Subject: Mail hexacopter for a rural postal route

Hello,

We set up drone routes for public services. A rural post operator wants one from its depot to hill villages where the road takes hours. We need a hexacopter with a closed cargo bay and expect to take 40 a year.

Each flight carries up to 5 kg. The operator's standard box is 300 x 220 x 140 mm, and loose smaller mail goes too. The longest leg is 10 km, flown loaded in under 15 minutes, with fresh batteries at each end. With the full load the aircraft must be able to hover for 21 minutes on no more than 1.8 kW. The stations' chargers are set up for 44.4 V lithium polymer supplies. The valleys are gusty, so full thrust should be at least 1.6 times the loaded weight.

It lands by itself on marked pads 2 m across, rotors included, and must stand a 3 g landing with the full load. It flies in light rain and stands out in the dew. The route has 4G coverage. Our ground sets use 915 MHz for telemetry and 2.4 GHz for manual control.

One person lifts the aircraft, so it may weigh 13 kg at most, ready to fly but without mail. Between routes it travels in a van bay 0.8 m wide and 1.8 m long. Postal staff set it up, load it and change its batteries without tools. With the rotors at rest and the batteries in, they must be able to cut the power to all drives from outside the hull, wearing gloves.

Please send us your proposal.

The designer's answer:

**What each rotor has to lift**

My mass budget is 10 kg ready to fly. With an aluminium frame I estimate 11.4 kg, still to be weighed, so I size for 16.4 kg loaded: 16.4 x 9.81 / 6 = 27 N per rotor in hover. The gust margin asks for 43 N and I aim at 48 N. The structure is sized for 50 N at each motor. A 3 g landing puts 5 x 9.81 x 3 = 150 N of mail on the floor and 16.4 x 9.81 x 3 / 4 = 121 N on each of four feet.

Hovering takes 1.8 kW x 0.35 h = 0.63 kWh. Two six-cell 16 Ah packs in series hold 44.4 x 16 = 710 Wh. Each weighs 1.9 kg, which is easier to lift out than a single 3.8 kg block.

**Propellers as large as the ring allows**

The rotors stand on a 600 mm radius, so neighbours are 600 mm apart. Propellers of 540 mm leave 60 mm between tips and span 1,740 mm. Propellers of 480 mm would suit the pad better, but ideal hover power grows by 540 / 480, which turns 1.8 kW into 2.0 kW.

I allow 0.6 N m at 3,850 rpm, or 242 W at each shaft. Ideal power for 27 N is 187 W, so the blades need a figure of merit of 0.77. That is ambitious.

A gearbox would add mass and wear, so the hub sits directly on an outrunner. At 140 rpm/V, 5,200 rpm takes 37 V of the 44.4 V. Full thrust takes 1.16 N m of the motor's 1.2 N m peak; hover is well inside its 0.8 N m rating. Lift passes from the bell through a 6 mm shaft and clip into the lower of two 696 bearings, then through a sleeve and the upper bearing to a lip in the base.

**Blades that give way when knocked**

A one-piece propeller is simpler, but a knock in the van can break it. Here each blade turns on a 5 mm shoulder screw, 20 mm from the axis, and spin pulls it straight. At full speed I estimate a pull of 900 N. The 17 mm eye round its 8 mm brass bush has (17 - 8) x 7 = 63 mm², so 14 MPa on average and about 40 at the hole's edge. An endurance test must show that damp PA6-GF30 bears it. The screw is held below by a milled hub and above by a 2 mm bar, both 7075. The 480 blades a year justify two moulds, one for each hand, in PA6-GF30.

**Mail below, batteries above**

A box slung under an open frame would get wet and need long legs. Loading through the nose would displace the landing sensors. The box therefore lies across the hull, under the middle of the rotor ring, behind a door on each side. The hull is 330 mm wide for the 300 mm box. Guides 226 mm apart leave 3 mm on either side of its 220 mm width, and a cinch strap holds smaller mail down.

The floor rests on two 15 x 15 x 1 mm tubes. With 75 N in the middle of 407 mm, each sees 75 x 407 / 4 / 245 = 31 MPa. The feet carry 8 mm square 7075 posts. Half the landing load taken sideways gives 60 x 68 / 53 = 77 MPa at a post's weakest section, the hole for its strut's screw. Struts brace the posts lengthwise.

**From 1.3 m wide to 0.7 m**

Only the two side arms make the frame too wide for the van. Folded back at the arms' own height, they would run into the rear arms, so they pull out. Each plugs into two sockets and a multi-pole connector and is locked by a 4 mm pin with a wire bail. The corner arms stay clamped. Without the side arms the frame is 0.70 m wide, and with the propellers turned fore and aft it is 1.58 m long.

All arms are 28 x 0.8 mm 6061 tube. The side arm is the worst case: 50 N x 415 mm / 452 mm³ = 46 MPa, and the length outside the socket bends 2.7 mm. Carbon tube would save about 40 g an arm, but clamp pressure and drilled holes are less forgiving in it. The mass limit lets me keep aluminium, unless the parachute called for below needs that saving.

**Two thin decks**

The arms meet between two 1.5 mm 7075 plates held 36 mm apart by clamps, sockets and spacers. Held apart like this, they are far stiffer in bending than one 3 mm plate, and the power board fits between them. Both are laser cut, so windows and holes need no tooling.

**Making forty a year**

Nose, tail, roof and hatch are vacuum-formed ASA; their tapering facets release from simple tools. Injection tools would not pay at this volume. Bulkheads, floor and tray are routed phenolic laminate. Clamps are milled, motor bases and shafts turned, and small brackets printed in PA12. Motor kits, speed controllers, packs, plugs, springs and aerials are bought.

**Current, signals and rain**

Hover draws 1,800 / 44.4 = 41 A, and the peak is about 100 A. A 100 A main fuse would have no margin over that, so I use 125 A. The main plugs carry only 110 A for long, so each speed controller is set to draw 18 A at most, or 6 x 18 = 108 A together. The arm plugs carry only 15 A for long, so the controllers must also limit the time above that.

The supply runs through the main fuse and a loop key in the tail to the power board. There a 25 A fuse guards each arm's supply pair; without it, a short in one arm would blow the main fuse and stop all six rotors. That the fuses blow before leads and plugs overheat is to be tested on the bench. Pulling the key's T grip cuts every drive. Each arm carries its supply pair and signal lead inside the tube, and they come out through a grommet just before the motor mount.

A camera and rangefinder look down through the nose. The 4G aerial stands in the tail, the 915 MHz one in the nose, and the 2.4 GHz whip on the left arm. The satellite antenna stands on a mast on the right arm.

The speed controllers, power board and flight controller are coated, the two boards with their sockets masked. The hatch lies on a foam gasket and a skin closes the bay floor. The nose and tail slide on over the corner arms, which takes slots 34 mm high. Rubber collars 1 mm thick close these from outside, each slit so that the nose or tail still draws off. Foam strips shut the 5 mm gaps beside the side arms' sockets.

**Assembly and service**

The bay is built first, from floor, bulkheads, posts and feet. The lower deck follows with the corner arms and power board, then the upper deck with tray and flight controller. Doors, tail, nose, slot collars, roof and side bands come next, then side arms, packs, hatch and propellers. The arming key goes in last.

For a battery change the hatch folds back on its tape hinge, and hook-and-loop straps free the packs. Four screws, reached through the hatch, release the roof.

**Against the brief**

- 5 kg and the standard box: the box fits; lifting 5 kg rests on the thrust below, to be tested. Mail longer than 226 mm along the hull needs the guides unscrewed.
- 21 minutes at 1.8 kW: to be tested. It leaves 11% in the packs. At a figure of merit of 0.70 it would be about 2.0 kW and, with the same reserve, 19 minutes; better blades or about 1 kg less mass must then make that up.
- 10 km in 15 minutes: to be tested in flight.
- 44.4 V supply: met on board, with 2 x 22.2 V in series. Charging is open: the stations need a lead that joins both packs and their balance leads, or a 22.2 V setting. I have to ask the operator which.
- Thrust 1.6 times weight: 288 / 161 = 1.8 by estimate, to be tested. Peak torque has only 3% in hand.
- 2 m pad: it fits, at 1.74 m; touching down within 130 mm of the centre is to be tested.
- Landing by itself: the sensors are fitted; to be tested.
- 3 g landing: to be tested. The floor tubes and posts hold by calculation when all four feet share it, at 31 and 77 MPa against yields of about 240 and 480; a one-footed landing is the harder case, with 308 MPa in the post, and its screws and bulkhead must be worked out for that.
- Light rain and dew: to be tested; the hull seams and the slits in the collars are the way in, and dew can settle on the masked sockets, which need contact grease.
- Radio links: fitted; range to be tested.
- 13 kg: 11.4 kg by estimate, 1.6 kg under the limit but without the parachute, whose mass isn't known yet; to be weighed with it. The estimate is over my own 10 kg budget.
- Van bay: met for the frame, 0.70 x 1.58 m; stowing the two loose side arms with it is to be tested.
- No tools for set-up, loading and batteries: met; arm pins, door buckles, hatch magnets, straps and plugs all work by hand.
- Cutting the drives: met by the key; the gloved grip is to be tested.

One weak spot stays open: the sockets let a side arm's motor move about 1.5 mm. The inner socket needs a sprung wedge to take up that play before it wears. The next one is worse, as it could drop the aircraft on someone.

With one rotor lost and the opposite one stopped, four still give 192 N, but they cannot control every axis, so I claim no continued flight. The aircraft needs a parachute with its own battery and trigger, which also stops the rotors, and a safety pin that keeps it shut while staff handle the aircraft. That need is still missed: its opening height is to be tested, a place clear of the hatch and rotors is still to be found, and its mass must be saved elsewhere, since hover already takes the whole 1.8 kW.

The model that follows has neither the parachute nor the wedge. I won't release it for flight until both are in and the fuses and blades have passed their tests.

design.py (build123d, millimetres) builds the pieces and their assembly, and ends with product, the parts list, where each made piece names the folder of its shop programs. Its other words: bodies: what moves as one, the first standing still; joins: how the copies of a body hold; joints: a tree, each at 0 in the pose drawn; stops: copies that meet at the end of a range; cables: drawn only; order: each copy with the way it comes from, and how far; show: about six seconds of the product at work; bends: pressed aside as the other moves; carries: the load of its use; yearly: how many are made in a year; spec: the ratings, loads, sizes and flows of such a product; drives: what moves each axis; tools: tool points with their payload; balances: it walks, flies, swims or balances; tolerances: datums, sizes and fits that matter, by piece. Part 1 of 3:

FILE: design.py
import functools
import math

from build123d import *


# Postal hexacopter. The nose points to -x and the feet stand on z = 0.

# ---- Rotor layout
ROTOR_R, PROP_D, ARM_Z = 600, 540, 235
ARMS = {"rear right": 30, "right": 90, "front right": 150, "front left": 210, "left": 270, "rear left": 330}
CORNER, SIDE, FRONT = (0, 2, 3, 5), (1, 4), (2, 3)
HUB_ANGLES = (117, 167, 143, 176, 72, 93)
BLADE_LAGS = ((-1, 1), (-1, 1), (2, -2), (1, -1), (-5, 4), (-1, 1))
FOLD_LEAD, FOLD_TRAIL = 114, 108  # a blade folds, clear of the motor's lid, until its neck meets the hub's boss

# ---- Holes for M3 and M4, the pilot of a 2.9 tapping screw, the seat of an M3 heat-set insert, and the play of a printed socket
# Every screw that goes into metal without a lock nut takes medium thread lock
M3, M3_CLEAR, M4, M4_CLEAR, PILOT, INSERT_D, INSERT_L, FIT = 3, 3.2, 4, 4.2, 2.3, 4, 6, 0.4
RIVET_NUT_AF, RIVET_NUT_L, RIVET_NUT_HEAD = 5, 9, (7, 0.5)  # M3 blind rivet nut in a hexagonal hole

# ---- Arms and clamps
TUBE_D, TUBE_WALL, TUBE_END = 28, 0.8, 657
CORNER_START, SIDE_START = 175, 100
CORNER_CLAMPS = (185, 258)
POD_CLAMPS = (560, 653)
CLAMP_W, CLAMP_H, CLAMP_T, CLAMP_GAP, CLAMP_BOLT, CLAMP_R = 42, 36, 8, 0.5, 17.5, 1
SADDLE_SCREW, BOLT_WAY = 10.5, 6  # the bolts are reached through the lower plates
KEY_D, KEY_L = 3, 6  # spring pin that keys a tube to its clamp
GROMMET_AT, GROMMET_D = 520, 14
BUSH_L, BUSH_T = 6, 1  # guards the leads at an arm's inner end
SLEEVE_FROM, SLEEVE_TO, SLEEVE_T = 268, 440, 0.3
# A side arm plugs into two sockets and is locked by a pin; its leads part at a plug in the tube's end
SOCKET_W, SOCKET_FROM, SOCKET_TO, SOCKET_BORE, SOCKET_R, SOCKET_LEAD = 50, 167, 185, 30, 2, 0.5
SOCKET_SCREW_AT, SOCKET_SCREW_Y, TAP_DEPTH = 179, 20, 8
INNER_FROM, INNER_TO, INNER_BORE, INNER_LEAD = 96, 110, 28.2, 1
INNER_AT = (INNER_FROM + INNER_TO) / 2
ROOT_PLUG_L, ROOT_PLUG_RIM, ROOT_PLUG_GAP = 12, 1, 0.2
COLLAR_D, COLLAR_RIM = 36, 5
LOCK_AT, LOCK_D, LOCK_L, LOCK_HOLE, LOCK_EYE = 175, 4, 87, 4.1, 40
BAIL_D, BAIL_R, BAIL_OFF, BAIL_TAIL, BAIL_HANG, BAIL_KNEE, BAIL_DROP = 1.5, 2, 4, 5, 1.2, 7.1, 28
BAIL_HOLE, BAIL_CURL, BAIL_OPEN, BAIL_SWING = 2.2, 270, 90, 250
LEAD_AT, LEAD_HOLE, LEAD_D = 345, 6, 3  # where an aerial's lead enters a side arm
WHIP_OUT, WHIP_L, WHIP_D, WHIP_DROOP = 18, 29, 2, 50

# ---- Deck
PLATE_T = 1.5
DECK_UNDER, DECK_TOP = ARM_Z - CLAMP_H / 2 - PLATE_T, ARM_Z + CLAMP_H / 2 + PLATE_T
HALF_W, BAY_X, FORMER_T = 165, 203.5, 3
FORMER_OUT = BAY_X + FORMER_T
DECK_CORNERS = ((26, SOCKET_TO), (26, HALF_W), (200, HALF_W), (218, 153), (240, 116), (240, 98), (209, 72))
# Windows in each quarter of a deck: x, y, length, width
LOWER_WINDOWS, UPPER_WINDOWS = ((87, 122, 70, 48), (72, 76, 72, 20)), ((68, 122, 64, 48), (140, 138, 40, 24))
WINDOW_R, CORNER_R = 8, 3
BAR = 10  # square bar of spacers and blocks
SPACER_X, SPACER_Y = (65, 170), HALF_W - BAR / 2
BLOCK_X, BLOCK_Y, BLOCK_H, BLOCK_HOLE = BAY_X - BAR / 2, 90, 22, 16
BAND_NOTCH, BAND_FLARE, BAND_SILL, BAND_Z, BAND_H, BAND_T = 30, 10, 8, ARM_Z, 60, 1
LINER_T = 0.5
DECK_GUARD = ((376, 120), (228, 180))  # keeps hands and mail from the power board and its leads

# ---- Motor, measured from the top of its plate
POD_W, POD_RIM = 44, 5
MOTOR_D, MOTOR_PCD, MOTOR_VENT = 64, 30, 13
BASE_D, BASE_T, BASE_STEP_D, BOSS_D, BASE_H, LIP_D = 38, 4, 24, 20, 17.5, 12.5
BEARING_D, BEARING_W, BEARING_SPAN, SHAFT_D = 15, 5, 16.5, 6  # 696 bearings with C3 clearance
STATOR_D, STATOR_Z, STATOR_H, TEETH = 56, 7, 10, 24
RING_Z, RING_TOP, YOKE_D, MAGNET_D, POLES = 4.5, 21, 61, 56.8, 28
BELL_UNDER, BELL_TOP, BELL_HUB_D, BELL_HUB_Z, BELL_NOSE_D = 19.5, 22, 22, 18.2, 8.5
SPOKES, VENT_R, VENT_W, VENT_ARC = 5, 20.5, 13, 22
SPIGOT_D, SPIGOT_H, SHAFT_END, SHIM_T, CLIP_T, GROOVE_D, GROOVE_W = 8, 3, -2.5, 0.5, 0.7, 5, 0.75
PRESS, PLAY = 0.015, 0.05
PRELOAD_H = 0.7  # a wave washer under the bell's nose preloads both bearings with 20 N
JOURNAL_D = SHAFT_D - 0.02  # the inner rings slide under that preload, and retaining compound then fixes them
SHAFT_SEAT = SHAFT_D + 0.03  # ground to h5, a force fit in the bell's reamed H7 bore
LID_UNDER, LID_RIM, LID_TOP, VANES = 23, 23.9, 24.7, 15
PHASE_X, PHASE_Y = (-18, -14.5, -11), 18.2
MR30_L, MR30_W, MR30_H = 22, 12, 5.2  # keyed plug between a motor and its controller
TIE_X, TIE_W, TIE_T = (-26, 24), 3.6, 1
ESC_FROM, ESC_TO, ESC_W, ESC_H, CAP_D, CAP_L = -33, 38, 36, 18, 10, 12

# ---- Propeller
HUB_Z, HUB_T, HUB_W, PIVOT, HUB_SCREW, TOP_BAR_T = 25, 5, 14, 20, 7.5, 2
ROOT_D, ROOT_T, ROOT_BUSH_D, WASHER_T, PIVOT_D, PIVOT_L, PIVOT_THREAD = 17, 7, 8, 0.5, 5, 12, 4
# A wave spring lies on the root and presses it on its washer with 30 N, 24 to 36 N over the tolerances
SPRING_D, SPRING_BAND, SPRING_H, SPRING_BITE = 8, 0.8, 1.8, 0.2
PIVOT_SEAT = PIVOT_L - TOP_BAR_T - SPRING_H - ROOT_T - WASHER_T  # the pivot screw is tightened on its shoulder
BLADE_Z = HUB_Z + HUB_T + WASHER_T + ROOT_T / 2
TOP_BAR_Z = BLADE_Z + ROOT_T / 2 + SPRING_H
EDGE_LAND = 0.9  # the melt must reach the edges
# Loaded, a rotor hovers at 3,850 rpm with 27 N and 0.6 N m; at 5,200 rpm it lifts 48 N with 1.16 N m, and each blade pulls 900 N
# The foil lies above the root, so that this pull balances the lift's moment: at full speed the neck bears 22 MPa and the eye 40
# Blades are paired by weight within 0.1 g, and each bell is balanced with putty inside its ring
# Along the blade from its pivot: x, y and z of the leading edge, y and z of the trailing edge, thickness
BLADE = ((4.5, 6.5, 0, -6.5, 0, 6), (14, 10, 1.2, -12, -1.5, 5.5), (30, 13, 4.5, -27, -6.5, 4.6), (47, 14, 6, -37, -9.5, 4.2), (70, 13, 6, -32.5, -7.5, 3.8),
         (100, 12, 6, -26, -4.3, 3.3), (140, 10, 6, -19.5, -1, 2.8), (195, 8, 6, -14.5, 1.6, 2.2), (PROP_D / 2 - PIVOT, 6, 6, -10.5, 3.3, 1.7))
FOIL = ((0, 0), (0.04, 0.42), (0.12, 0.78), (0.3, 1), (0.55, 0.8), (0.8, 0.4), (1, 0))  # share of the chord, share of the thickness

# ---- Hull, by its inner faces
WALL, SLOPE, SEAM = 1.3, 20, 0.25
RISE = math.tan(math.radians(SLOPE))
HULL_TOP, HULL_BELLY, HULL_SIDE, RUN_ON = 300.5, 48.4, HALF_W - WALL, 8
# Rings: x, then half width and height of the top corner, the upper crease, the lower crease and the bottom corner
NOSE = ((FORMER_OUT, 125, HULL_TOP, HULL_SIDE, 286, HULL_SIDE, 172, 161, HULL_BELLY),
        (279, 97, HULL_TOP - (279 - FORMER_OUT) * RISE, 133, 264, 133, 166, 110, HULL_BELLY + (279 - FORMER_OUT) * RISE),
        (333, 49, 234, 78, 229, 78, 153, 55, 113), (365, 9, 185, 15, 181, 15, 166, 9, 162))
TAIL = ((FORMER_OUT, 125, HULL_TOP, HULL_SIDE, 286, HULL_SIDE, 182, 161, HULL_BELLY),
        (288, 100, HULL_TOP - (288 - FORMER_OUT) * RISE, 134, 267, 134, 184, 118, HULL_BELLY + (288 - FORMER_OUT) * RISE),
        (356, 52, 243, 77, 239, 77, 180, 60, 122), (418, 8, 206, 12, 203, 12, 186, 8, 182))
ARM_SLOT_LAP, ARM_SLOT_H, ARM_SLOT_R = 7, 34, 4  # an arm's slot ends this far short of the hull's crease, so that its collar laps it
SLOT_COLLAR_T, SLOT_COLLAR_LAP = 1, 6
# Roof stations: x, height of the top, height of the shoulder crease
ROOF = ((BAY_X, HULL_TOP, 286), (160, HULL_TOP + (BAY_X - 160) * RISE, 299), (90, 332, 311), (30, 338.5, 316))
ROOF_HALF, ROOF_LEAN = 125, 0.2
HATCH_X, HATCH_Y, HATCH_LAP, TAPE_T, TAPE_W = 145, 124, 10, 1.5, 20
GASKET_IN, GASKET_W, GASKET_T = 4, 4, 2  # the shut hatch squeezes it by a quarter, with 8 N at the catches
ROOF_SEAL, SEAL_SQUEEZE = 3, 0.8  # square foam strip between the roof and a side band
SOCKET_SEAL_W, SOCKET_SEAL_T = 10, 3  # foam strip that shuts a side band's notch beside the socket
PULL_W, PULL_L, PULL_T, PULL_RISE = 40, 15, 1.5, 35  # finger tab on the hatch's rear edge
PULL_BOND = 0.1  # the glue line under the hatch's pull
HATCH_SLOPE = math.degrees(math.atan2(ROOF[2][1] - ROOF[1][1], ROOF[1][0] - ROOF[2][0]))
HATCH_OPEN = 180  # it folds back on its tape, over the nose
CATCH_Y, CATCH_BACK, CATCH_MAGNET_D, CATCH_MAGNET_H = 90, 20, 10, 3
TAB_L, TAB_W, TAB_H, TAB_HOLE = 18, 16, 16.5, 12
UPPER_TAB_Y, LOWER_TAB_Y, BELLY_TAB_SCREW, BELLY_SCREW_AT = 80, 125, 8, 11
ROOF_SCREW, ROOF_FOOT_W, ROOF_FOOT_T, ROOF_FOOT_H = (108, 104), 12, 4, 28  # reached through the hatch
PANEL_X, PANEL_L, PANEL_W, PANEL_T = 255, 64, 144, 1.5
WELL_Y, WELL_L, WELL_W, WELL_T = 25, 22, 42, 2
WELL_FALL = 5  # the floor of a well falls aft to the panel's face, so that rain runs out
KEY_SCREW, KEY_SEAT, KEY_NOSE, KEY_NECK, KEY_GRIP, KEY_BACK = 17.5, 3, 12, 18, (14, 40, 4), 22
PANEL_HOLE, BOND = 57, 0.2  # hole-sawn under the panel

# ---- Cargo bay
FLOOR_Z, FLOOR_HALF, FLOOR_T = 47, 162.5, 2
FLOOR_TOP = FLOOR_Z + FLOOR_T + LINER_T
POST_W = 8
POST_X, POST_Y, FOOT_H, FOOT_D, PAD_H = BAY_X - POST_W / 2, 152.5, 45, 15, 8
POST_SCREWS = (80, 180)
STRUT_X, STRUT_Z, STRUT_W, STRUT_T = 135, 68, 7.5, 3  # a strut braces each post to the deck
STRUT_Y, STRUT_TOP = POST_Y + POST_W / 2, DECK_UNDER - BLOCK_HOLE
RAIL, RAIL_WALL, RAIL_Y = 15, 1, 120
RAIL_Z = FLOOR_Z - RAIL / 2
DOOR_X, DOOR_TOP, DOOR_T, DOOR_OPEN = 203, 204, 1.5, 100
HINGE_Y, HINGE_Z, HINGE_R, HINGE_L = 169.5, 199, 4, 10
HINGE_PIN_D, HINGE_PIN_L, HINGE_THREAD = 4, 6, 5  # shoulder screw
HINGE_GAP = 2.2  # disc springs under each pin's head clamp the former's ear: 0.25 N m of friction hold a door that weighs 0.11 N m
DISCS, DISC_BORE, DISC_D, DISC_T, DISC_BITE = 5, 4.2, 8, 0.3, 0.1  # DIN 2093 B8
HINGE_SEAT = HINGE_PIN_L - FORMER_T - HINGE_GAP
BUFFER_X, BUFFER_Z, BUFFER_HOLE = 198, 55, 4
STRAP_X, STRAP_W, STRAP_T, STRAP_BACK = 89, 25, 1, 14
BUCKLE_Z, BUCKLE_BAR, BUCKLE_BOLT, BUCKLE_WAY = 27, 4, 8, 7
KEEPER_Z, KEEPER_PEG, KEEPER_PEG_D = 80, 23, 3
PARCEL_L, PARCEL_W, PARCEL_H = 220, 300, 140
GUIDE_PLAY, GUIDE_STRAIGHT, GUIDE_END, GUIDE_FLARE, GUIDE_H, GUIDE_T = 3, 100, 160, 25, 20, 2
GUIDE_X = PARCEL_L / 2 + GUIDE_PLAY
CARGO_STRAP_X, CARGO_STRAP_W = 120, 20  # draws smaller mail down on the floor
DOOR_PAD, DOOR_PAD_Z = (120, 40, 10), 85

# ---- Supply and avionics
PACK_L, PACK_W, PACK_H, TRAY_Z, TRAY_TONGUE, PACK_STRAP_X, PACK_STRAP_W = 200, 90, 52, DECK_TOP + 4, 120, 50, 20
PACK_ROOM = PACK_L + 4
STOP_L, STOP_W, STOP_H, STOP_SEAT, STOP_SCREW = 140, 13.5, 18, 10, (110, 50)
FUSE_X, FUSE, FUSE_SCREW = 130, (24, 54, 22), 20
PACK_TOP = TRAY_Z + FLOOR_T + PACK_H
QS8_L, QS8_W, QS8_H, QS8_PITCH, WIRE_HOLE, PLUG_PAD_T = 58, 27, 14, 13, 4.4, 3
PLUG_Y, MAIN_PLUG_X, FORMER_WAY_Z = PACK_W - QS8_W / 2, 128, 273  # the pack plugs are strapped on the packs, under the middle of the hatch
XT30_L, XT30_W, XT30_H, XT30_PITCH, XT30_HOLE = 26, 10.2, 5.2, 5, 1.9
ARM_FUSE, ARM_FUSE_BACK = (16, 7, 18), 17  # behind each arm's outlet on the power board
JST_PITCH, JST_W, JST_H = 2.5, 5.8, 10
BOARD_T = 1.6
POWER_L, POWER_W, POWER_HOLES, POWER_POST = 140, 120, (50, 53), 6
POWER_Z = DECK_UNDER + PLATE_T + POWER_POST
# Sockets on the power board: x, y and angle, for an outlet the way that its mouth faces; one outlet and one signal socket for each arm
OUTLETS = ((62, 40, 0), (0, 52, 90), (-62, 40, 180), (-62, -40, 180), (0, -52, 270), (62, -40, 0))
SIGNALS = ((62, 26, 90), (-16, 53, 0), (-62, 26, 90), (-62, -26, 90), (16, -53, 0), (62, -26, 90))
INLET, LOOM, COMPUTER_FEED, SWITCH_LEAD = (54, 0, 0), (-62, 0, 90), (-34, -53, 0), (34, -53, 0)
PILOT_X, PILOT_L, PILOT_HOLES, DAMPER_H = -158, 60, 25, 8
PILOT_Z = DECK_TOP + DAMPER_H
# Sockets on the flight controller: x, y, angle, pins
PILOT_SOCKETS = {"loom": (24, 0, 90, 10), "satellite": (-8, 24, 0, 6), "receiver": (11, 24, 0, 4), "telemetry": (11, -24, 0, 4), "computer": (-24, 0, 90, 4)}
CABLE_WAY, CABLE_WAYS = (34, 16), ((PILOT_X + 37, 0, 90), (PILOT_X - 8, 48, 0))  # lined slots in the upper deck: x, y, angle
RADIO_X, RADIO_Y, RADIO = -128, 95, (24, 46, 10)
AERIAL_X, AERIAL_Y, AERIAL_Z, AERIAL_D, AERIAL_L = 250, 85, 203, 9, 110  # upright in the plastic nose and tail, below the decks
SMA_D, SMA_L, SMA_NUT, AERIAL_SCREW, AERIAL_SCREW_Z, AERIAL_ARM_T = 6.35, 10, (8, 2), 7, 209, 3  # SMA socket, 1/4-36
CASE_Z, CASE, CASE_SCREWS = 155, (90, 60, 20), (39, 24)
SHELF_Z, SHELF_T, SHELF_L, SHELF_W, SHELF_SCREW = 80, 3, 52, 96, (12, 96)
SENSOR_X, CAMERA_Y, RANGER_Y, RANGER_EYES, LENS_D, EYE_D = -240, -26, 24, 9, 14, 10
# Satellite antenna
MAST_AT, MAST_OFF, MAST_D, MAST_FOOT_TOP, MAST_GRIP, PUCK_Z, PUCK_D, PUCK_H = 290, -12, 5, 296, 20, 351, 58, 14
MAST_SOCKET_D, MAST_CLIP = 13, 9.5  # the clip holds the antenna's lead away from the blades

LOW = (Align.CENTER, Align.CENTER, Align.MIN)
HIGH = (Align.CENTER, Align.CENTER, Align.MAX)
CUT = Mode.SUBTRACT


# ---------------------------------------------------------------- features
def block(x0, x1, y0, y1, z0, z1, mode=Mode.ADD):
    with Locations(((x0 + x1) / 2, (y0 + y1) / 2, (z0 + z1) / 2)):
        Box(abs(x1 - x0), abs(y1 - y0), abs(z1 - z0), mode=mode)


def rod(d, start, way, length, mode=Mode.ADD):
    with Locations(Plane(origin=start, z_dir=way)):
        Cylinder(d / 2, length, align=LOW, mode=mode)


def bore(d, start, way, length):
    rod(d, start, way, length, CUT)


def profile(points, plane=Plane.XZ):
    with BuildSketch(plane) as sketch:
        with BuildLine():
            Polyline(*points, close=True)
        make_face()
    return sketch.sketch


def four(x, y):
    return [(x, y), (-x, y), (-x, -y), (x, -y)]


def two(x, y):
    return [(x, y), (-x, y)]


def polar(angle, r, across=0):
    a = math.radians(angle)
    return r * math.cos(a) - across * math.sin(a), r * math.sin(a) + across * math.cos(a)


def holes(places, d):
    with Locations(*places):
        Circle(d / 2, mode=CUT)


def windows(places, length, width, r=WINDOW_R):
    with Locations(*places):
        RectangleRounded(length, width, r, mode=CUT)


def washer(inner, outer, t):
    with BuildPart() as p:
        Cylinder(outer / 2, t, align=LOW)
        Hole(inner / 2)
    return p.part


ANGLES = list(ARMS.values())
ROOT_CLAMPS = [(k, r) for k in CORNER for r in CORNER_CLAMPS]
CLAMPS = [(k, r) for k in range(6) for r in POD_CLAMPS] + ROOT_CLAMPS
KEYS = [(k, POD_CLAMPS[0]) for k in range(6)] + [(k, CORNER_CLAMPS[0]) for k in CORNER]
SPACERS = [at for x in SPACER_X for at in four(x, SPACER_Y)]
STRUT_BLOCKS = four(STRUT_X, STRUT_Y - BAR / 2)
SOCKET_SCREWS = four(SOCKET_SCREW_Y, SOCKET_SCREW_AT) + four(CLAMP_BOLT, INNER_AT)
RIVET_NUTS = four(*STOP_SCREW) + four(*ROOF_SCREW)
FUSE_SCREWS = [(FUSE_X, FUSE_SCREW), (FUSE_X, -FUSE_SCREW)]
MOTOR_SCREWS = [polar(45 + 90 * i, MOTOR_PCD / 2) for i in range(4)]
PILOT_SCREWS = [(PILOT_X + x, y) for x, y in four(PILOT_HOLES, PILOT_HOLES)]
CASE_HOLES = [(y, CASE_Z + z) for y, z in four(*CASE_SCREWS)]
BELLY_TAB_HOLES = [(s * LOWER_TAB_Y + t * BELLY_TAB_SCREW, HULL_BELLY + TAB_HOLE) for s in (1, -1) for t in (1, -1)]
AERIAL_HOLES = [(s * AERIAL_Y + t * AERIAL_SCREW, AERIAL_SCREW_Z) for s in (-1, 1) for t in (1, -1)]


# ---------------------------------------------------------------- deck
def root_holes(across):
    return [polar(ANGLES[k], r, s * across) for k, r in ROOT_CLAMPS for s in (1, -1)]


def deck_sketch(cutouts):
    with BuildSketch() as sketch:
        half = [*DECK_CORNERS, *((x, -y) for x, y in DECK_CORNERS[::-1])]
        Polygon(*half[::-1], *((-x, -y) for x, y in half[::-1]), align=None)
        fillet(sketch.vertices(), CORNER_R)
        for x, y, length, width in cutouts:
            windows(four(x, y), length, width)
        holes(SPACERS + SOCKET_SCREWS, M3_CLEAR)
    return sketch.sketch


def make_lower_deck():
    with BuildPart() as p:
        with BuildSketch():
            add(deck_sketch(LOWER_WINDOWS))
            windows([(0, 0)], 84, 90)
            windows(two(128, 0), 100, 100, 20)
            holes(four(*POWER_HOLES) + STRUT_BLOCKS + root_holes(SADDLE_SCREW), M3_CLEAR)
            holes(root_holes(CLAMP_BOLT), BOLT_WAY)
            holes(four(POST_X, POST_Y), M4_CLEAR)
        extrude(amount=PLATE_T)
    return p.part


def make_upper_deck():
    with BuildPart() as p:
        with BuildSketch():
            add(deck_sketch(UPPER_WINDOWS))
            windows([(0, 0)], 170, 138, 38)  # the power board lifts out through it
            windows([(PILOT_X, 0)], 36, 36)
            windows([(170, 0)], 40, 100)
            windows([Pos(x, y) * Rot(0, 0, angle) for x, y, angle in CABLE_WAYS], *CABLE_WAY, 5)
            holes(four(BLOCK_X, BLOCK_Y) + PILOT_SCREWS + FUSE_SCREWS + root_holes(CLAMP_BOLT), M3_CLEAR)
            with Locations(*RIVET_NUTS):
                RegularPolygon(RIVET_NUT_AF / 2, 6, major_radius=False, mode=CUT)
        extrude(amount=PLATE_T)
    return p.part


def make_deck_guard():
    with BuildPart() as p:
        with BuildSketch() as sketch:
            for length, width in DECK_GUARD:
                Rectangle(length, width)
            fillet(sketch.vertices(), CORNER_R)
            holes(four(*POWER_HOLES), M3_CLEAR)
        extrude(amount=LINER_T)
    return p.part


def make_slot_grommet():
    length, width = CABLE_WAY
    with BuildPart() as p:
        for grow, z, t in ((0, 0, PLATE_T), (1.5, PLATE_T, 1), (1.5, -1, 1)):
            with BuildSketch(Plane.XY.offset(z)):
                RectangleRounded(length + 2 * grow, width + 2 * grow, 5 + grow)
                RectangleRounded(length - 2, width - 2, 4, mode=CUT)
            extrude(amount=t)
    return p.part


def clamp_sketch():
    """Half of a split clamp for 28 mm tube; the gap lets the bolts squeeze it."""
    with BuildSketch() as sketch:
        with Locations((0, CLAMP_GAP / 2)):
            Rectangle(CLAMP_W, (CLAMP_H - CLAMP_GAP) / 2, align=(Align.CENTER, Align.MIN))
        fillet(sketch.vertices().group_by(Axis.Y)[-1], CLAMP_R)
        Circle(TUBE_D / 2, mode=CUT)
    return sketch.sketch


def make_clamp_cap():
    with BuildPart() as p:
        extrude(clamp_sketch(), CLAMP_T / 2, both=True)
        for x, d in ((CLAMP_BOLT, M3), (-CLAMP_BOLT, M3), (0, KEY_D)):
            bore(d, (x, 0, 0), (0, 1, 0), CLAMP_H)
    return p.part


def make_clamp_saddle():
    with BuildPart() as p:
        extrude(clamp_sketch(), CLAMP_T / 2, both=True)
        for s in (1, -1):
            bore(M3_CLEAR, (s * CLAMP_BOLT, 0, 0), (0, 1, 0), CLAMP_H)
            bore(M3, (s * SADDLE_SCREW, 0, 0), (0, 1, 0), CLAMP_H)
    return p.part


def make_side_socket():
    """Takes the collar of a side arm; the bore runs along z, outward."""
    length = SOCKET_TO - SOCKET_FROM
    with BuildPart() as p:
        with BuildSketch():
            RectangleRounded(SOCKET_W, CLAMP_H, SOCKET_R)
            Circle(SOCKET_BORE / 2, mode=CUT)
        extrude(amount=length)
        chamfer(p.edges().filter_by(GeomType.CIRCLE).group_by(Axis.Z)[-1].sort_by(SortBy.RADIUS)[-1], SOCKET_LEAD)
        bore(LOCK_HOLE, (-SOCKET_W / 2, 0, LOCK_AT - SOCKET_FROM), (1, 0, 0), SOCKET_W)
        for x, y in four(SOCKET_SCREW_Y, CLAMP_H / 2):
            bore(M3, (x, y, SOCKET_SCREW_AT - SOCKET_FROM), (0, -y, 0), TAP_DEPTH + 2)
    return p.part


def make_inner_socket():
    """Takes the end of a side arm and the fixed half of its plug; the bore runs along z, outward."""
    with BuildPart() as p:
        with BuildSketch():
            RectangleRounded(CLAMP_W, CLAMP_H, SOCKET_R)
            Circle(INNER_BORE / 2, mode=CUT)
        extrude(amount=INNER_TO - INNER_FROM)
        chamfer(p.edges().filter_by(GeomType.CIRCLE).group_by(Axis.Z)[-1].sort_by(SortBy.RADIUS)[-1], INNER_LEAD)
        for x, y in four(CLAMP_BOLT, CLAMP_H / 2):
            bore(M3, (x, y, INNER_AT - INNER_FROM), (0, -y, 0), TAP_DEPTH + 2)
    return p.part


def make_deck_spacer():
    with BuildPart() as p:
        Box(BAR, BAR, CLAMP_H)
        for s in (1, -1):
            bore(M3, (0, 0, s * CLAMP_H / 2), (0, 0, -s), TAP_DEPTH + 2)
        bore(M3, (0, BAR / 2, 0), (0, -1, 0), BAR)
    return p.part


def make_former_block():
    with BuildPart() as p:
        Box(BAR, BAR, BLOCK_H, align=LOW)
        bore(M3, (0, 0, 0), (0, 0, 1), TAP_DEPTH + 2)
        bore(M3, (BAR / 2, 0, BLOCK_HOLE), (-1, 0, 0), BAR)
    return p.part


def make_side_band():
    """Drawn flat; x runs along the hull from its middle, where a notch passes the arm's socket."""
    top = BAND_H / 2
    with BuildPart() as p:
        with BuildSketch() as sketch:
            half = [(FORMER_OUT, -top), (FORMER_OUT, top), (BAND_NOTCH + BAND_FLARE, top), (BAND_NOTCH, top - BAND_FLARE), (BAND_NOTCH, BAND_SILL - top)]
            Polygon(*half, *((-x, y) for x, y in half[::-1]), align=None)
            fillet(sketch.vertices(), 1)
            holes([at for x in SPACER_X for at in two(x, 0)], M3_CLEAR)
        extrude(amount=BAND_T / 2, both=True)
    return p.part


# ---------------------------------------------------------------- arms
def arm_tube(start, keys, cross_holes=()):
    with BuildPart() as p:
        rod(TUBE_D, (start, 0, 0), (1, 0, 0), TUBE_END - start)
        bore(TUBE_D - 2 * TUBE_WALL, (start, 0, 0), (1, 0, 0), TUBE_END - start)
        bore(GROMMET_D, (GROMMET_AT, 0, 0), (0, 0, -1), TUBE_D)
        for x in keys:
            bore(KEY_D, (x, 0, 0), (0, 0, 1), TUBE_D)
        for x, d in cross_holes:
            bore(d, (x, -TUBE_D, 0), (0, 1, 0), 2 * TUBE_D)
    return p.part


def make_corner_arm():
    return arm_tube(CORNER_START, (CORNER_CLAMPS[0], POD_CLAMPS[0]))


SIDE_HOLES = ((LOCK_AT, LOCK_HOLE), (LEAD_AT, LEAD_HOLE))


def make_side_arm():
    return arm_tube(SIDE_START, (POD_CLAMPS[0],), SIDE_HOLES)


COLLAR_L, COLLAR_BORE, COLLAR_SEAT = SOCKET_TO - SOCKET_FROM, TUBE_D + 0.1, SOCKET_BORE - PLAY
COLLAR_OUTSIDE = [(COLLAR_SEAT / 2 - 0.3, 0), (COLLAR_SEAT / 2, 0.3), (COLLAR_SEAT / 2, COLLAR_L), (COLLAR_D / 2, COLLAR_L), (COLLAR_D / 2, COLLAR_L + COLLAR_RIM)]


def make_arm_collar():
    with BuildPart() as p:
        revolve(profile([(COLLAR_BORE / 2, 0), *COLLAR_OUTSIDE, (COLLAR_BORE / 2, COLLAR_L + COLLAR_RIM)]), Axis.Z)
        bore(LOCK_HOLE, (-COLLAR_D, 0, LOCK_AT - SOCKET_FROM), (1, 0, 0), 2 * COLLAR_D)
    return p.part


def make_lock_pin():
    with BuildPart() as p:
        Cylinder(LOCK_D / 2, LOCK_L)
        chamfer(p.edges().filter_by(GeomType.CIRCLE), 0.3)
        bore(BAIL_HOLE, (-LOCK_D, 0, LOCK_EYE), (1, 0, 0), 2 * LOCK_D)
    return p.part


BAIL_KNEES = [(LOCK_EYE, -BAIL_KNEE), (LOCK_EYE - BAIL_DROP + BAIL_KNEE, -BAIL_DROP)]
BAIL_PATH = [(LOCK_EYE, -BAIL_TAIL, -BAIL_OFF), (LOCK_EYE, 0, -BAIL_OFF), (LOCK_EYE, 0, BAIL_OFF), *((x, y, BAIL_OFF) for x, y in BAIL_KNEES),
             *((-x, y, BAIL_OFF) for x, y in BAIL_KNEES[::-1]), (-LOCK_EYE, -BAIL_HANG, BAIL_OFF)]


def make_lock_bail():
    """One end swings in the pin's cross hole; the eye at the other springs over the pin's tip with 5 N."""
    with BuildPart() as p:
        with BuildLine() as path:
            FilletPolyline(*BAIL_PATH, radius=BAIL_R)
            eye = Plane(origin=(-LOCK_EYE, -BAIL_HANG, 0), x_dir=(0, 0, 1), z_dir=(-1, 0, 0))
            add(Edge.make_circle(BAIL_OFF, eye, 0, BAIL_CURL))
        with BuildSketch(Plane(origin=BAIL_PATH[0], z_dir=(0, 1, 0))):
            Circle(BAIL_D / 2)
        sweep(path=path.line)
    return p.part


def make_root_plug():
    """Bonded in a side arm's end, its rim against the tube; the contacts are left out"""
    r = TUBE_D / 2 - TUBE_WALL - PLAY
    with BuildPart() as p:
        revolve(profile([(0, -ROOT_PLUG_RIM), (TUBE_D / 2 - ROOT_PLUG_RIM, -ROOT_PLUG_RIM), (TUBE_D / 2 - 0.2, 0), (r, 0), (r, ROOT_PLUG_L), (0, ROOT_PLUG_L)]), Axis.Z)
    return p.part


ROOT_SOCKET_FACE = SIDE_START - ROOT_PLUG_RIM - ROOT_PLUG_GAP


def make_root_socket():
    """Bonded in the inner socket, its flange on z = 0."""
    with BuildPart() as p:
        Cylinder(INNER_BORE / 2 - PLAY, ROOT_SOCKET_FACE - INNER_FROM, align=LOW)
        Cylinder(INNER_BORE / 2 + 3, 2, align=HIGH)
        Cylinder(10, ROOT_PLUG_L, align=HIGH)
    return p.part


def make_lead_grommet():
    r = LEAD_HOLE / 2
    with BuildPart() as p:
        revolve(profile([(LEAD_D / 2, -1), (r + 1.2, -1), (r + 1.2, 0), (r, 0), (r, 1.4), (r + 0.6, 1.4), (r, 2.2), (LEAD_D / 2, 2.2)]), Axis.Z)
    return p.part


WHIP_IN = TUBE_D / 2 - 4


def make_control_aerial():
    """A quarter-wave whip; its sleeve lies along y, from the arm's axis."""
    droop = math.radians(WHIP_DROOP)
    with BuildPart() as p:
        rod(LEAD_D, (0, WHIP_IN, 0), (0, 1, 0), WHIP_OUT + 1.5 - WHIP_IN)
        rod(WHIP_D, (0, WHIP_OUT, 0), (0, math.cos(droop), -math.sin(droop)), WHIP_L)
    return p.part


def make_red_sleeve():
    return washer(TUBE_D, TUBE_D + 2 * SLEEVE_T, SLEEVE_TO - SLEEVE_FROM)


def make_tube_bush():
    r = TUBE_D / 2 - TUBE_WALL - PLAY
    with BuildPart() as p:
        revolve(profile([(r - BUSH_T + 0.5, -BUSH_T), (TUBE_D / 2, -BUSH_T), (TUBE_D / 2, 0), (r, 0), (r, BUSH_L), (r - BUSH_T, BUSH_L), (r - BUSH_T, -0.5)]), Axis.Z)
    return p.part


def make_grommet():
    r = GROMMET_D / 2
    with BuildPart() as p:
        revolve(profile([(r - 1.2, -1), (r + 1.5, -1), (r + 1.5, 0), (r, 0), (r, 3.6), (r + 0.7, 3.6), (r, 4.4), (r - 1.2, 4.4)]), Axis.Z)
    return p.part


def pod_holes(across):
    return [(r - ROTOR_R, s * across) for r in POD_CLAMPS for s in (1, -1)]


def pod_sketch(notches):
    """Outline of the two plates of a motor mount, about the motor's axis."""
    inner, outer = (r - ROTOR_R for r in POD_CLAMPS)
    with BuildSketch() as sketch:
        with Locations(((inner + outer) / 2, 0)):
            RectangleRounded(outer - inner + 2 * POD_RIM, POD_W, CORNER_R)
        for x, y, length in notches:
            windows([(x, math.copysign(abs(y) + 5, y))], length, 10, 2)
    return sketch.sketch


def make_motor_plate():
    with BuildPart() as p:
        with BuildSketch():
            add(pod_sketch([(PHASE_X[1], PHASE_Y - 2, MR30_W + 2)]))
            holes(MOTOR_SCREWS + pod_holes(CLAMP_BOLT), M3_CLEAR)
            holes([(0, 0)], MOTOR_VENT)  # holds the lower bearing's outer ring
        extrude(amount=PLATE_T)
    return p.part


def make_controller_plate():
    with BuildPart() as p:
        with BuildSketch():
            add(pod_sketch([(TIE_X[0] + 8, ESC_W / 2 - 1, 24), (TIE_X[0], -ESC_W / 2, 8), (TIE_X[1], ESC_W / 2, 8), (TIE_X[1], -ESC_W / 2, 8)]))
            windows([(2, 0)], 28, 20, CORNER_R)
            holes(pod_holes(SADDLE_SCREW), M3_CLEAR)
            holes(pod_holes(CLAMP_BOLT), BOLT_WAY)
        extrude(amount=PLATE_T)
    return p.part


def make_speed_controller():
    """Hangs from z = 0, its fins below and three capacitors at its outer end."""
    with BuildPart() as p:
        block(ESC_FROM, ESC_TO, -ESC_W / 2, ESC_W / 2, -ESC_H, 0)
        chamfer(p.edges().filter_by(Axis.Z), 1.5)
        for i in range(-3, 4):
            block(ESC_FROM, ESC_TO, 4.5 * i - 1.2, 4.5 * i + 1.2, -ESC_H, 5 - ESC_H, CUT)
        for i in (-1, 0, 1):
            rod(CAP_D, (ESC_TO - 1, i * (CAP_D + 1.5), -12), (1, 0, 0), CAP_L + 1)
    return p.part


def make_phase_plug():
    with BuildPart() as p:
        Box(MR30_W, MR30_H, MR30_L)
        chamfer(p.edges().filter_by(Axis.Z).group_by(Axis.X)[-1], 1.3)
    return p.part


def make_cable_tie():
    with BuildPart() as p:
        with BuildSketch(Plane.YZ):
            with Locations((0, (PLATE_T - ESC_H) / 2)):
                RectangleRounded(ESC_W + 2 * TIE_T, ESC_H + PLATE_T + 2 * TIE_T, TIE_T + 0.1)
                Rectangle(ESC_W, ESC_H + PLATE_T, mode=CUT)
        extrude(amount=TIE_W / 2, both=True)
        block(-2.8, 2.8, 9, 15, -ESC_H - 4.5, -ESC_H)
    return p.part


# ---------------------------------------------------------------- motor
BASE_OUTSIDE = [(BASE_D / 2, 0), (BASE_D / 2, BASE_T), (BASE_STEP_D / 2, BASE_T), (BASE_STEP_D / 2, STATOR_Z), ((BOSS_D - PLAY) / 2, STATOR_Z),
                ((BOSS_D - PLAY) / 2, BASE_H - 0.4), ((BOSS_D - PLAY) / 2 - 0.4, BASE_H)]
BEARING_SEAT, SEAT_BAND = BEARING_D - PRESS, [-0.008, 0.01]  # 15 N7; retaining compound holds the outer rings when the motor is hot
BASE_INSIDE = [(BEARING_SEAT / 2 + 0.3, 0), (BEARING_SEAT / 2, 0.3), (BEARING_SEAT / 2, BEARING_SPAN), (LIP_D / 2, BEARING_SPAN), (LIP_D / 2, BASE_H)]


def make_motor_base():
    with BuildPart() as p:
        revolve(profile(BASE_OUTSIDE + BASE_INSIDE[::-1]), Axis.Z)
        for x, y in MOTOR_SCREWS:
            bore(M3, (x, y, 0), (0, 0, 1), BASE_T)
    return p.part


SPACER_BORE, SPACER_D, SPACER_L = 13, BEARING_D - 0.1, BEARING_SPAN - 2 * BEARING_W


def make_bearing_spacer():
    return washer(SPACER_BORE, SPACER_D, SPACER_L)


def make_stator():
    with BuildPart() as p:
        with BuildSketch():
            Circle(STATOR_D / 2)
            Circle(BOSS_D / 2, mode=CUT)
            with PolarLocations(STATOR_D / 2 - 4.5, TEETH, 180 / TEETH):
                Rectangle(11, 1.2, mode=CUT)
        extrude(amount=STATOR_H)
        with BuildSketch(Plane.XY.offset(-2)):
            with PolarLocations(22.3, TEETH):
                Rectangle(8, 3.4)
        extrude(amount=STATOR_H + 4)
    return p.part


def make_magnet_ring():
    with BuildPart() as p:
        rod(MOTOR_D, (0, 0, RING_Z), (0, 0, 1), RING_TOP - RING_Z)
        Hole(YOKE_D / 2)
        with BuildSketch(Plane.XY.offset(STATOR_Z - 1)):
            with PolarLocations(MAGNET_D / 2, POLES):
                Rectangle((YOKE_D - MAGNET_D) / 2 + 0.2, 5, align=(Align.MIN, Align.CENTER))
        extrude(amount=STATOR_H + 2)
    return p.part


BELL_BORE, BELL_SEAT, BELL_NOSE_Z = SHAFT_D, YOKE_D - PLAY, BEARING_SPAN + PRELOAD_H
BELL_BELOW = [(BELL_NOSE_D / 2, BELL_NOSE_Z), (BELL_NOSE_D / 2, BELL_HUB_Z), (BELL_HUB_D / 2, BELL_HUB_Z), (BELL_HUB_D / 2, BELL_UNDER),
              (BELL_SEAT / 2 - 0.3, BELL_UNDER), (BELL_SEAT / 2, BELL_UNDER + 0.3), (BELL_SEAT / 2, RING_TOP), (MOTOR_D / 2, RING_TOP), (MOTOR_D / 2, BELL_TOP)]
BELL_ABOVE = [(BELL_HUB_D / 2, HUB_Z), (BELL_HUB_D / 2, BELL_TOP), (MOTOR_D / 2, BELL_TOP)]


def vent_sketch():
    with BuildSketch() as sketch:
        with PolarLocations(0, SPOKES):
            SlotArc(Edge.make_circle(VENT_R, start_angle=0, end_angle=VENT_ARC), VENT_W)
    return sketch.sketch


def make_bell():
    with BuildPart() as p:
        revolve(profile([(BELL_BORE / 2, BELL_NOSE_Z), *BELL_BELOW, *BELL_ABOVE[-2::-1], (BELL_BORE / 2, HUB_Z)]), Axis.Z)
        extrude(vent_sketch(), HUB_Z, dir=(0, 0, 1), mode=CUT)
        for s in (1, -1):
            bore(M3, (0, s * HUB_SCREW, 0), (0, 0, 1), HUB_Z)
    return p.part


SHAFT_OUTSIDE = [(JOURNAL_D / 2 - 0.3, SHAFT_END), (JOURNAL_D / 2, SHAFT_END + 0.3), (JOURNAL_D / 2, BELL_NOSE_Z), (SHAFT_SEAT / 2, BELL_NOSE_Z), (SHAFT_SEAT / 2, HUB_Z),
                 ((SPIGOT_D - PLAY) / 2, HUB_Z), ((SPIGOT_D - PLAY) / 2, HUB_Z + SPIGOT_H)]
GROOVE_Z = -SHIM_T - GROOVE_W


def make_motor_shaft():
    with BuildPart() as p:
        revolve(profile([(0, SHAFT_END), *SHAFT_OUTSIDE, (0, HUB_Z + SPIGOT_H)]), Axis.Z)
        with BuildSketch(Plane.XY.offset(GROOVE_Z)):  # seat of a DIN 6799 size 5 clip
            Circle(SHAFT_D)
            Circle(GROOVE_D / 2, mode=CUT)
        extrude(amount=GROOVE_W, mode=CUT)
    return p.part


def make_motor_lid():
    """Keeps the rain out; its vanes draw air up through the windings."""
    inner, outer = BELL_HUB_D / 2 + 0.15, MOTOR_D / 2
    with BuildPart() as p:
        revolve(profile([(inner, BELL_TOP), (inner + 2, BELL_TOP), (inner + 2, LID_UNDER), (outer, LID_UNDER), (outer, LID_RIM), (outer - 7, LID_TOP), (inner, LID_TOP)]), Axis.Z)
        with BuildSketch(Plane.XY.offset(BELL_TOP)):
            with PolarLocations(outer - 5, VANES):
                Rectangle(9, 2)
        extrude(amount=LID_UNDER - BELL_TOP)
    return p.part


# ---------------------------------------------------------------- propeller
def hub_sketch():
    with BuildSketch() as sketch:
        SlotCenterToCenter(2 * PIVOT, HUB_W)
        Circle(BELL_HUB_D / 2)
        fillet([v for v in sketch.vertices() if 1 < abs(v.X) < BELL_HUB_D / 2 - 1], 5)
    return sketch.sketch


def hub_boss_sketch():
    """The boss between the roots, which stops a folding blade on either side."""
    with BuildSketch() as sketch:
        SlotOverall(BELL_HUB_D - 0.4, HUB_W, 90)
    return sketch.sketch


def make_hub():
    with BuildPart() as p:
        extrude(hub_sketch(), HUB_T)
        extrude(hub_boss_sketch(), TOP_BAR_Z - HUB_Z)
        Hole(SPIGOT_D / 2)
        for s in (1, -1):
            bore(M3_CLEAR, (0, s * HUB_SCREW, 0), (0, 0, 1), TOP_BAR_Z)
            bore(M4, (s * PIVOT, 0, 0), (0, 0, 1), HUB_T)
            bore(PIVOT_D, (s * PIVOT, 0, HUB_T), (0, 0, -1), PIVOT_SEAT)
    return p.part


def make_hub_bar():
    with BuildPart() as p:
        with BuildSketch():
            add(hub_sketch())
            holes([(0, HUB_SCREW), (0, -HUB_SCREW)], M3_CLEAR)
            holes(two(PIVOT, 0), PIVOT_D)
            holes([(0, 0), *two(11, 0)], 5.5)
        extrude(amount=TOP_BAR_T)
    return p.part


def foil(x, y_lead, z_lead, y_trail, z_trail, thickness, hand):
    """A cambered section with a narrow land at both edges."""
    def face(side, share):
        return [(hand * (y_lead + (y_trail - y_lead) * u), z_lead + (z_trail - z_lead) * u + side * (EDGE_LAND / 2 + share * (thickness - EDGE_LAND) * t)) for u, t in FOIL]
    camber = min(0.5 + x / 80, 0.85)
    upper, lower = face(1, camber), face(-1, 1 - camber)
    with BuildSketch(Plane.YZ.offset(x)) as sketch:
        with BuildLine():
            add([Edge.make_spline([Vector(p) for p in side], parameters=[u for u, _ in FOIL]) for side in (upper, lower)])
            Line(upper[0], lower[0])
            Line(upper[-1], lower[-1])
        make_face()
    return sketch.sketch


def blade_row(x):
    """The blade's section at x, on curves through the rows that never overshoot them."""
    rates = [[(v - u) / (b[0] - a[0]) for u, v in zip(a, b)] for a, b in zip(BLADE, BLADE[1:])]
    slopes = [rates[0], *([2 * p * q / (p + q) if p * q > 0 else 0 for p, q in zip(a, b)] for a, b in zip(rates, rates[1:])), rates[-1]]
    k = min(sum(row[0] <= x for row in BLADE[1:]), len(BLADE) - 2)
    h = BLADE[k + 1][0] - BLADE[k][0]
    t = (x - BLADE[k][0]) / h
    return [(1 + 2 * t) * (1 - t) ** 2 * a + t * (1 - t) ** 2 * h * p + t * t * (3 - 2 * t) * b + t * t * (t - 1) * h * q for a, b, p, q in zip(BLADE[k], BLADE[k + 1], slopes[k], slopes[k + 1])]


BLADE_STATIONS = [BLADE[0][0] + (BLADE[-1][0] - BLADE[0][0]) * i / 28 for i in range(29)]


def blade(hand):
    with BuildPart() as p:
        loft([foil(*blade_row(x), hand) for x in BLADE_STATIONS])
        Cylinder(ROOT_D / 2, ROOT_T)
        Cylinder(ROOT_BUSH_D / 2, ROOT_T, mode=CUT)
    return p.part


def make_blade_bush():
    """Moulded into the root; it spreads the pivot's load over the whole eye"""
    return washer(PIVOT_D + PLAY, ROOT_BUSH_D, ROOT_T)


def make_blade_ccw():
    return blade(1)


def make_blade_cw():
    return blade(-1)


# ---------------------------------------------------------------- hull
def ring_points(ring, way):
    return [(way * ring[0], s * ring[i], ring[i + 1]) for i in (1, 3, 5, 7) for s in (1, -1)]


def run_on(last, before, by):
    """The station that lies on the same facets, a little past the last one."""
    f = by / abs(last[0] - before[0])
    return tuple(a + (a - b) * f for a, b in zip(last, before))


@functools.cache
def fairing_room(rings, way):
    with BuildPart() as p:
        ConvexPolyhedron([point for ring in (run_on(rings[0], rings[1], RUN_ON), *rings[1:]) for point in ring_points(ring, way)])
    return p.part


def roof_side(z):
    """Half the width inside the roof's side walls at height z."""
    return HULL_SIDE - SEAM - ROOF_LEAN * (z - DECK_TOP)


@functools.cache
def roof_room():
    stations = (run_on(ROOF[0], ROOF[1], RUN_ON), *ROOF[1:])
    side = lambda z: (roof_side(z), z)
    points = [(x, *yz) for x, top, crease in stations for yz in ((ROOF_HALF, top), side(crease))] + [(stations[0][0] + 4, *side(DECK_TOP - RUN_ON))]
    with BuildPart() as p:
        ConvexPolyhedron([(a * x, b * y, z) for x, y, z in points for a, b in four(1, 1)])
    return p.part


def arm_slot(rings, way, side):
    """The plane at the end of an arm's slot: x leads away from the slot, and z is square to the hull's other side."""
    taper = (rings[0][3] - rings[1][3]) / (rings[1][0] - rings[0][0])
    reach = rings[1][0] - ARM_SLOT_LAP
    end = (way * reach, side * (rings[0][3] - taper * (reach - rings[0][0])), ARM_Z)
    return Plane(origin=end, x_dir=(way, side * taper, 0), z_dir=(-way * taper, side, 0))


def arm_crossing(rings):
    """The taper of the hull's side, and how far along the hull a corner arm's axis crosses it."""
    taper = (rings[0][3] - rings[1][3]) / (rings[1][0] - rings[0][0])
    return taper, (rings[0][3] + taper * rings[0][0]) / (math.tan(math.radians(ANGLES[0])) + taper)


def collar_place(rings, way, side):
    """On the hull's side, at the arm's axis: x leads away from the bay, z outward."""
    taper, x = arm_crossing(rings)
    return Location(Plane(origin=(way * x, side * x * math.tan(math.radians(ANGLES[0])), ARM_Z), x_dir=(way, -side * taper, 0), z_dir=(way * taper, side, 0)))


def slot_collar(rings, d):
    """Closes an arm's slot from outside; its slit lets the nose or tail be drawn off."""
    taper, x = arm_crossing(rings)
    start, end = ((edge - x) * math.hypot(1, taper) for edge in (FORMER_OUT + SEAM, rings[1][0]))
    along, out = polar(ANGLES[0] + math.degrees(math.atan(taper)), 50)
    half, under = ARM_SLOT_H / 2 + SLOT_COLLAR_LAP, WALL + BOND
    with BuildPart() as p:
        block(start, end, -half, half, under, under + SLOT_COLLAR_T)
        bore(d, (-along, 0, -out), (along, 0, out), 100)
        block(start - 1, 0, -0.1, 0.1, under - 1, under + SLOT_COLLAR_T + 1, CUT)
    return p.part


def make_nose_collar():
    return slot_collar(NOSE, TUBE_D + 2 * SLEEVE_T)  # the front arms wear their red sleeves here


def make_tail_collar():
    return slot_collar(TAIL, TUBE_D)


def make_socket_seal():
    """Lies on a side band, against the socket's side."""
    with BuildPart() as p:
        block(-SOCKET_SEAL_W / 2, SOCKET_SEAL_W / 2, 0, SOCKET_SEAL_T, -CLAMP_H / 2, CLAMP_H / 2)
    return p.part


BELLY_SCREW = Rot(0, -SLOPE, 0) * Pos(BELLY_SCREW_AT, 0, 0) * Rot(180, 0, 0)  # on a belly tab's sloping face, z outward


def belly_tabs(way):
    return [Rot(0, 0, 90 - 90 * way) * Pos(FORMER_OUT, s * LOWER_TAB_Y, HULL_BELLY) for s in (1, -1)]


def belly_screws(way):
    return [tab * BELLY_SCREW for tab in belly_tabs(way)]


def fairing(rings, way):
    room, skin = fairing_room(rings, way), offset(fairing_room(rings, way), WALL)
    with BuildPart() as p:
        add(skin)
        add(room, mode=CUT)
        block(0, way * (FORMER_OUT + SEAM), -200, 200, 0, 400, CUT)
        for place in belly_screws(way):
            with Locations(place):
                Cylinder(M3_CLEAR / 2, 4 * WALL, mode=CUT)
        for side in (1, -1):
            with BuildSketch(arm_slot(rings, way, side).offset(-12)):
                RectangleRounded(100, ARM_SLOT_H, ARM_SLOT_R, align=(Align.MAX, Align.CENTER))
            extrude(amount=90, mode=CUT)
    return p.part


NOSE_WINDOWS = [(CAMERA_Y, 22), (RANGER_Y - RANGER_EYES, 14), (RANGER_Y + RANGER_EYES, 14)]


def make_nose():
    shell = fairing(NOSE, -1)
    with BuildPart() as p:
        add(shell)
        for y, d in NOSE_WINDOWS:
            bore(d, (SENSOR_X, y, 0), (0, 0, 1), SHELF_Z)
    return p.part


PANEL = Pos(PANEL_X, 0, HULL_TOP - (PANEL_X - FORMER_OUT) * RISE) * Rot(0, SLOPE, 0) * Pos(0, 0, WALL + BOND)


def make_tail():
    shell = fairing(TAIL, 1)
    with BuildPart() as p:
        add(shell)
        with BuildSketch(Plane(PANEL)):
            with Locations((0, WELL_Y), (0, -WELL_Y)):
                Circle(PANEL_HOLE / 2)
        extrude(amount=-3 * WALL, mode=CUT)
    return p.part


def make_roof():
    room, skin = roof_room(), offset(roof_room(), WALL)
    with BuildPart() as p:
        add(skin)
        add(room, mode=CUT)
        block(SEAM - BAY_X, BAY_X - SEAM, -200, 200, DECK_TOP + SEAM, 400, Mode.INTERSECT)
        with BuildSketch():
            RectangleRounded(2 * (HATCH_X - HATCH_LAP), 2 * (HATCH_Y - HATCH_LAP), WINDOW_R)
        extrude(amount=400, mode=CUT)
    return p.part


def roof_line(lift):
    """The side view of the roof's middle part, grown by lift."""
    top = [(x, z) for x, z, _ in ROOF[1:]]
    with BuildSketch(Plane.XZ) as sketch:
        Polygon((top[0][0] + 2, HULL_TOP), *top, *((-x, z) for x, z in top[::-1]), (-top[0][0] - 2, HULL_TOP), align=None)
        offset(amount=lift)
    return sketch.sketch


def make_hatch():
    with BuildPart() as p:
        extrude(roof_line(2 * WALL + TAPE_T), HATCH_Y, both=True)
        extrude(roof_line(WALL + TAPE_T), HATCH_Y, both=True, mode=CUT)
        block(-HATCH_X, HATCH_X, -200, 200, ROOF[1][1], 400, Mode.INTERSECT)
    return p.part

# On the roof's inner face under the hatch's rear edge, x pointing aft and down the slope
HATCH_EDGE = Pos(HATCH_X, 0, ROOF[1][1] + (ROOF[1][0] - HATCH_X) * math.tan(math.radians(HATCH_SLOPE))) * Rot(0, HATCH_SLOPE, 0)
CATCH_Z = WALL + TAPE_T - CATCH_MAGNET_H


def make_hinge_tape():
    with BuildPart() as p:
        Box(TAPE_W, 2 * HATCH_Y, TAPE_T, align=LOW)
    return p.part


def make_hatch_gasket():
    """Runs round the opening's sides and rear; the hinge tape shuts the front."""
    x, y = HATCH_X - GASKET_IN, HATCH_Y - GASKET_IN
    with BuildPart() as p:
        extrude(roof_line(WALL + GASKET_T), y, both=True)
        extrude(roof_line(WALL), y, both=True, mode=CUT)
        block(TAPE_W / 2 - HATCH_X, x, -y, y, ROOF[1][1], 400, Mode.INTERSECT)
        block(-HATCH_X, x - GASKET_W, GASKET_W - y, y - GASKET_W, ROOF[1][1], 400, CUT)
    return p.part


def make_hatch_pull():
    """Bonded on the hatch ahead of x = 0; the tab rises from there, a fingertip's height over the roof."""
    x, z = polar(PULL_RISE, PULL_L)
    with BuildPart() as p:
        extrude(profile([(-PULL_L, 0), (0, 0), (x, z), (x, z + PULL_T + 0.5), (-0.5, PULL_T), (-PULL_L, PULL_T)]), PULL_W / 2, both=True)
    return p.part


def make_roof_seal():
    """Shuts the gap behind a side band; above the socket it drips clear of the deck."""
    top, wall = BAND_Z + BAND_H / 2, WALL * math.hypot(1, ROOF_LEAN)
    inner = [(roof_side(z) + wall, z) for z in (top, top - ROOF_SEAL)]
    with BuildPart() as p:
        extrude(profile(inner + [(HALF_W + SEAL_SQUEEZE, z) for _, z in inner[::-1]], Plane.YZ), BAY_X - SEAM, both=True)
    return p.part


def make_roof_foot():
    """Bonded inside the roof's side wall; its screw, at the origin, goes into the deck."""
    wall = lambda z: (roof_side(DECK_TOP + z) - ROOF_SCREW[1], z)
    pad_y, low = wall(ROOF_FOOT_H)[0] - 2, ROOF_FOOT_T
    with BuildPart() as p:
        extrude(profile([(-6, 0), (wall(0)[0] - 1, 0), wall(1), wall(ROOF_FOOT_H), (pad_y, ROOF_FOOT_H), (wall(low)[0] - 2, low), (-6, low)], Plane.YZ), ROOF_FOOT_W / 2, both=True)
        extrude(profile([(5, low), (wall(low)[0] - 1, low), (pad_y + 1.5, ROOF_FOOT_H - 4)], Plane.YZ), 0.75, both=True)
        bore(M3 + FIT, (0, 0, 0), (0, 0, 1), low)
        bore(RIVET_NUT_HEAD[0] + FIT, (0, 0, 0), (0, 0, 1), RIVET_NUT_HEAD[1] + 0.2)
    return p.part


def make_catch_seat():
    floor = CATCH_Z - CATCH_MAGNET_H
    with BuildPart() as p:
        block(-CATCH_BACK - 8, 6, -8, 8, floor - 1.5, 0)
        fillet(p.edges().filter_by(Axis.Z), CORNER_R)
        block(-CATCH_BACK - 8, -CATCH_BACK + 8, -8, 8, CATCH_Z - 0.2, 0, CUT)
        bore(CATCH_MAGNET_D + FIT, (-CATCH_BACK, 0, floor), (0, 0, 1), 10)
    return p.part


def make_hull_tab():
    """Bonded under the top of the nose or tail; a screw through the roof former goes into its insert."""
    with BuildPart() as p:
        extrude(profile([(0, 0), (0, -TAB_H), (TAB_L, -TAB_H), (TAB_L, -TAB_L * RISE)]), TAB_W / 2, both=True)
        bore(INSERT_D, (0, 0, -TAB_HOLE), (1, 0, 0), INSERT_L + 2)
    return p.part


def make_belly_tab():
    """Screwed to a bay former; a screw from below, through the nose or tail, goes into its insert."""
    with BuildPart() as p:
        extrude(profile([(0, 0), (TAB_L, TAB_L * RISE), (TAB_L - 6, TAB_H), (0, TAB_H)]), BELLY_TAB_SCREW + 4, both=True)
        for s in (1, -1):
            bore(PILOT, (0, s * BELLY_TAB_SCREW, TAB_HOLE), (1, 0, 0), TAB_L)
        with Locations(BELLY_SCREW):
            Cylinder(INSERT_D / 2, INSERT_L + 2, align=HIGH, mode=CUT)
    return p.part


WELL_FLOOR = Pos(WELL_L / 2, 0, PANEL_T) * Rot(0, WELL_FALL - SLOPE, 0) * Pos(-WELL_L / 2, 0, 0)


def make_tail_panel():
    with BuildPart() as p:
        with BuildSketch(Plane(WELL_FLOOR).offset(-WELL_T)):
            RectangleRounded(WELL_L + 2 * PANEL_T, 2 * WELL_Y + WELL_W + 2 * PANEL_T, 2 + PANEL_T)
        extrude(amount=WELL_L / 2)
        split(bisect_by=Plane.XY, keep=Keep.BOTTOM)
        with BuildSketch():
            RectangleRounded(PANEL_L, PANEL_W, 1)
        extrude(amount=PANEL_T)
        with BuildSketch(Plane(WELL_FLOOR)):
            with Locations((0, WELL_Y), (0, -WELL_Y)):
                RectangleRounded(WELL_L, WELL_W, 2)
        extrude(amount=WELL_L / 2, mode=CUT)
        with BuildSketch(Plane(WELL_FLOOR)):
            with Locations((0, WELL_Y)):
                Rectangle(QS8_H + FIT, QS8_W + FIT)  # QS8 panel socket
                with Locations((0, KEY_SCREW), (0, -KEY_SCREW)):
                    Circle(M3_CLEAR / 2)
            with Locations((0, -WELL_Y)):
                Rectangle(12.9, 19.2)  # 19 x 13 rocker switch
        extrude(amount=-2 * WELL_T, mode=CUT)
    return p.part


def make_roof_former():
    """Drawn flat: x across the hull, y the height."""
    half = [(HALF_W, DECK_TOP), (HALF_W, NOSE[0][4] + 1), (ROOF_HALF + 1, HULL_TOP + WALL + 0.5)]
    with BuildPart() as p:
        with BuildSketch() as sketch:
            Polygon(*half, *((-x, y) for x, y in half[::-1]), align=None)
            fillet(sketch.vertices(), 1)
            windows([(0, FORMER_WAY_Z)], 136, 24)  # cable way
            windows(two(128, FORMER_WAY_Z), 44, 20)
            holes(two(BLOCK_Y, DECK_TOP + BLOCK_HOLE) + two(UPPER_TAB_Y, HULL_TOP - TAB_HOLE), M3_CLEAR)
        extrude(amount=FORMER_T)
    return p.part
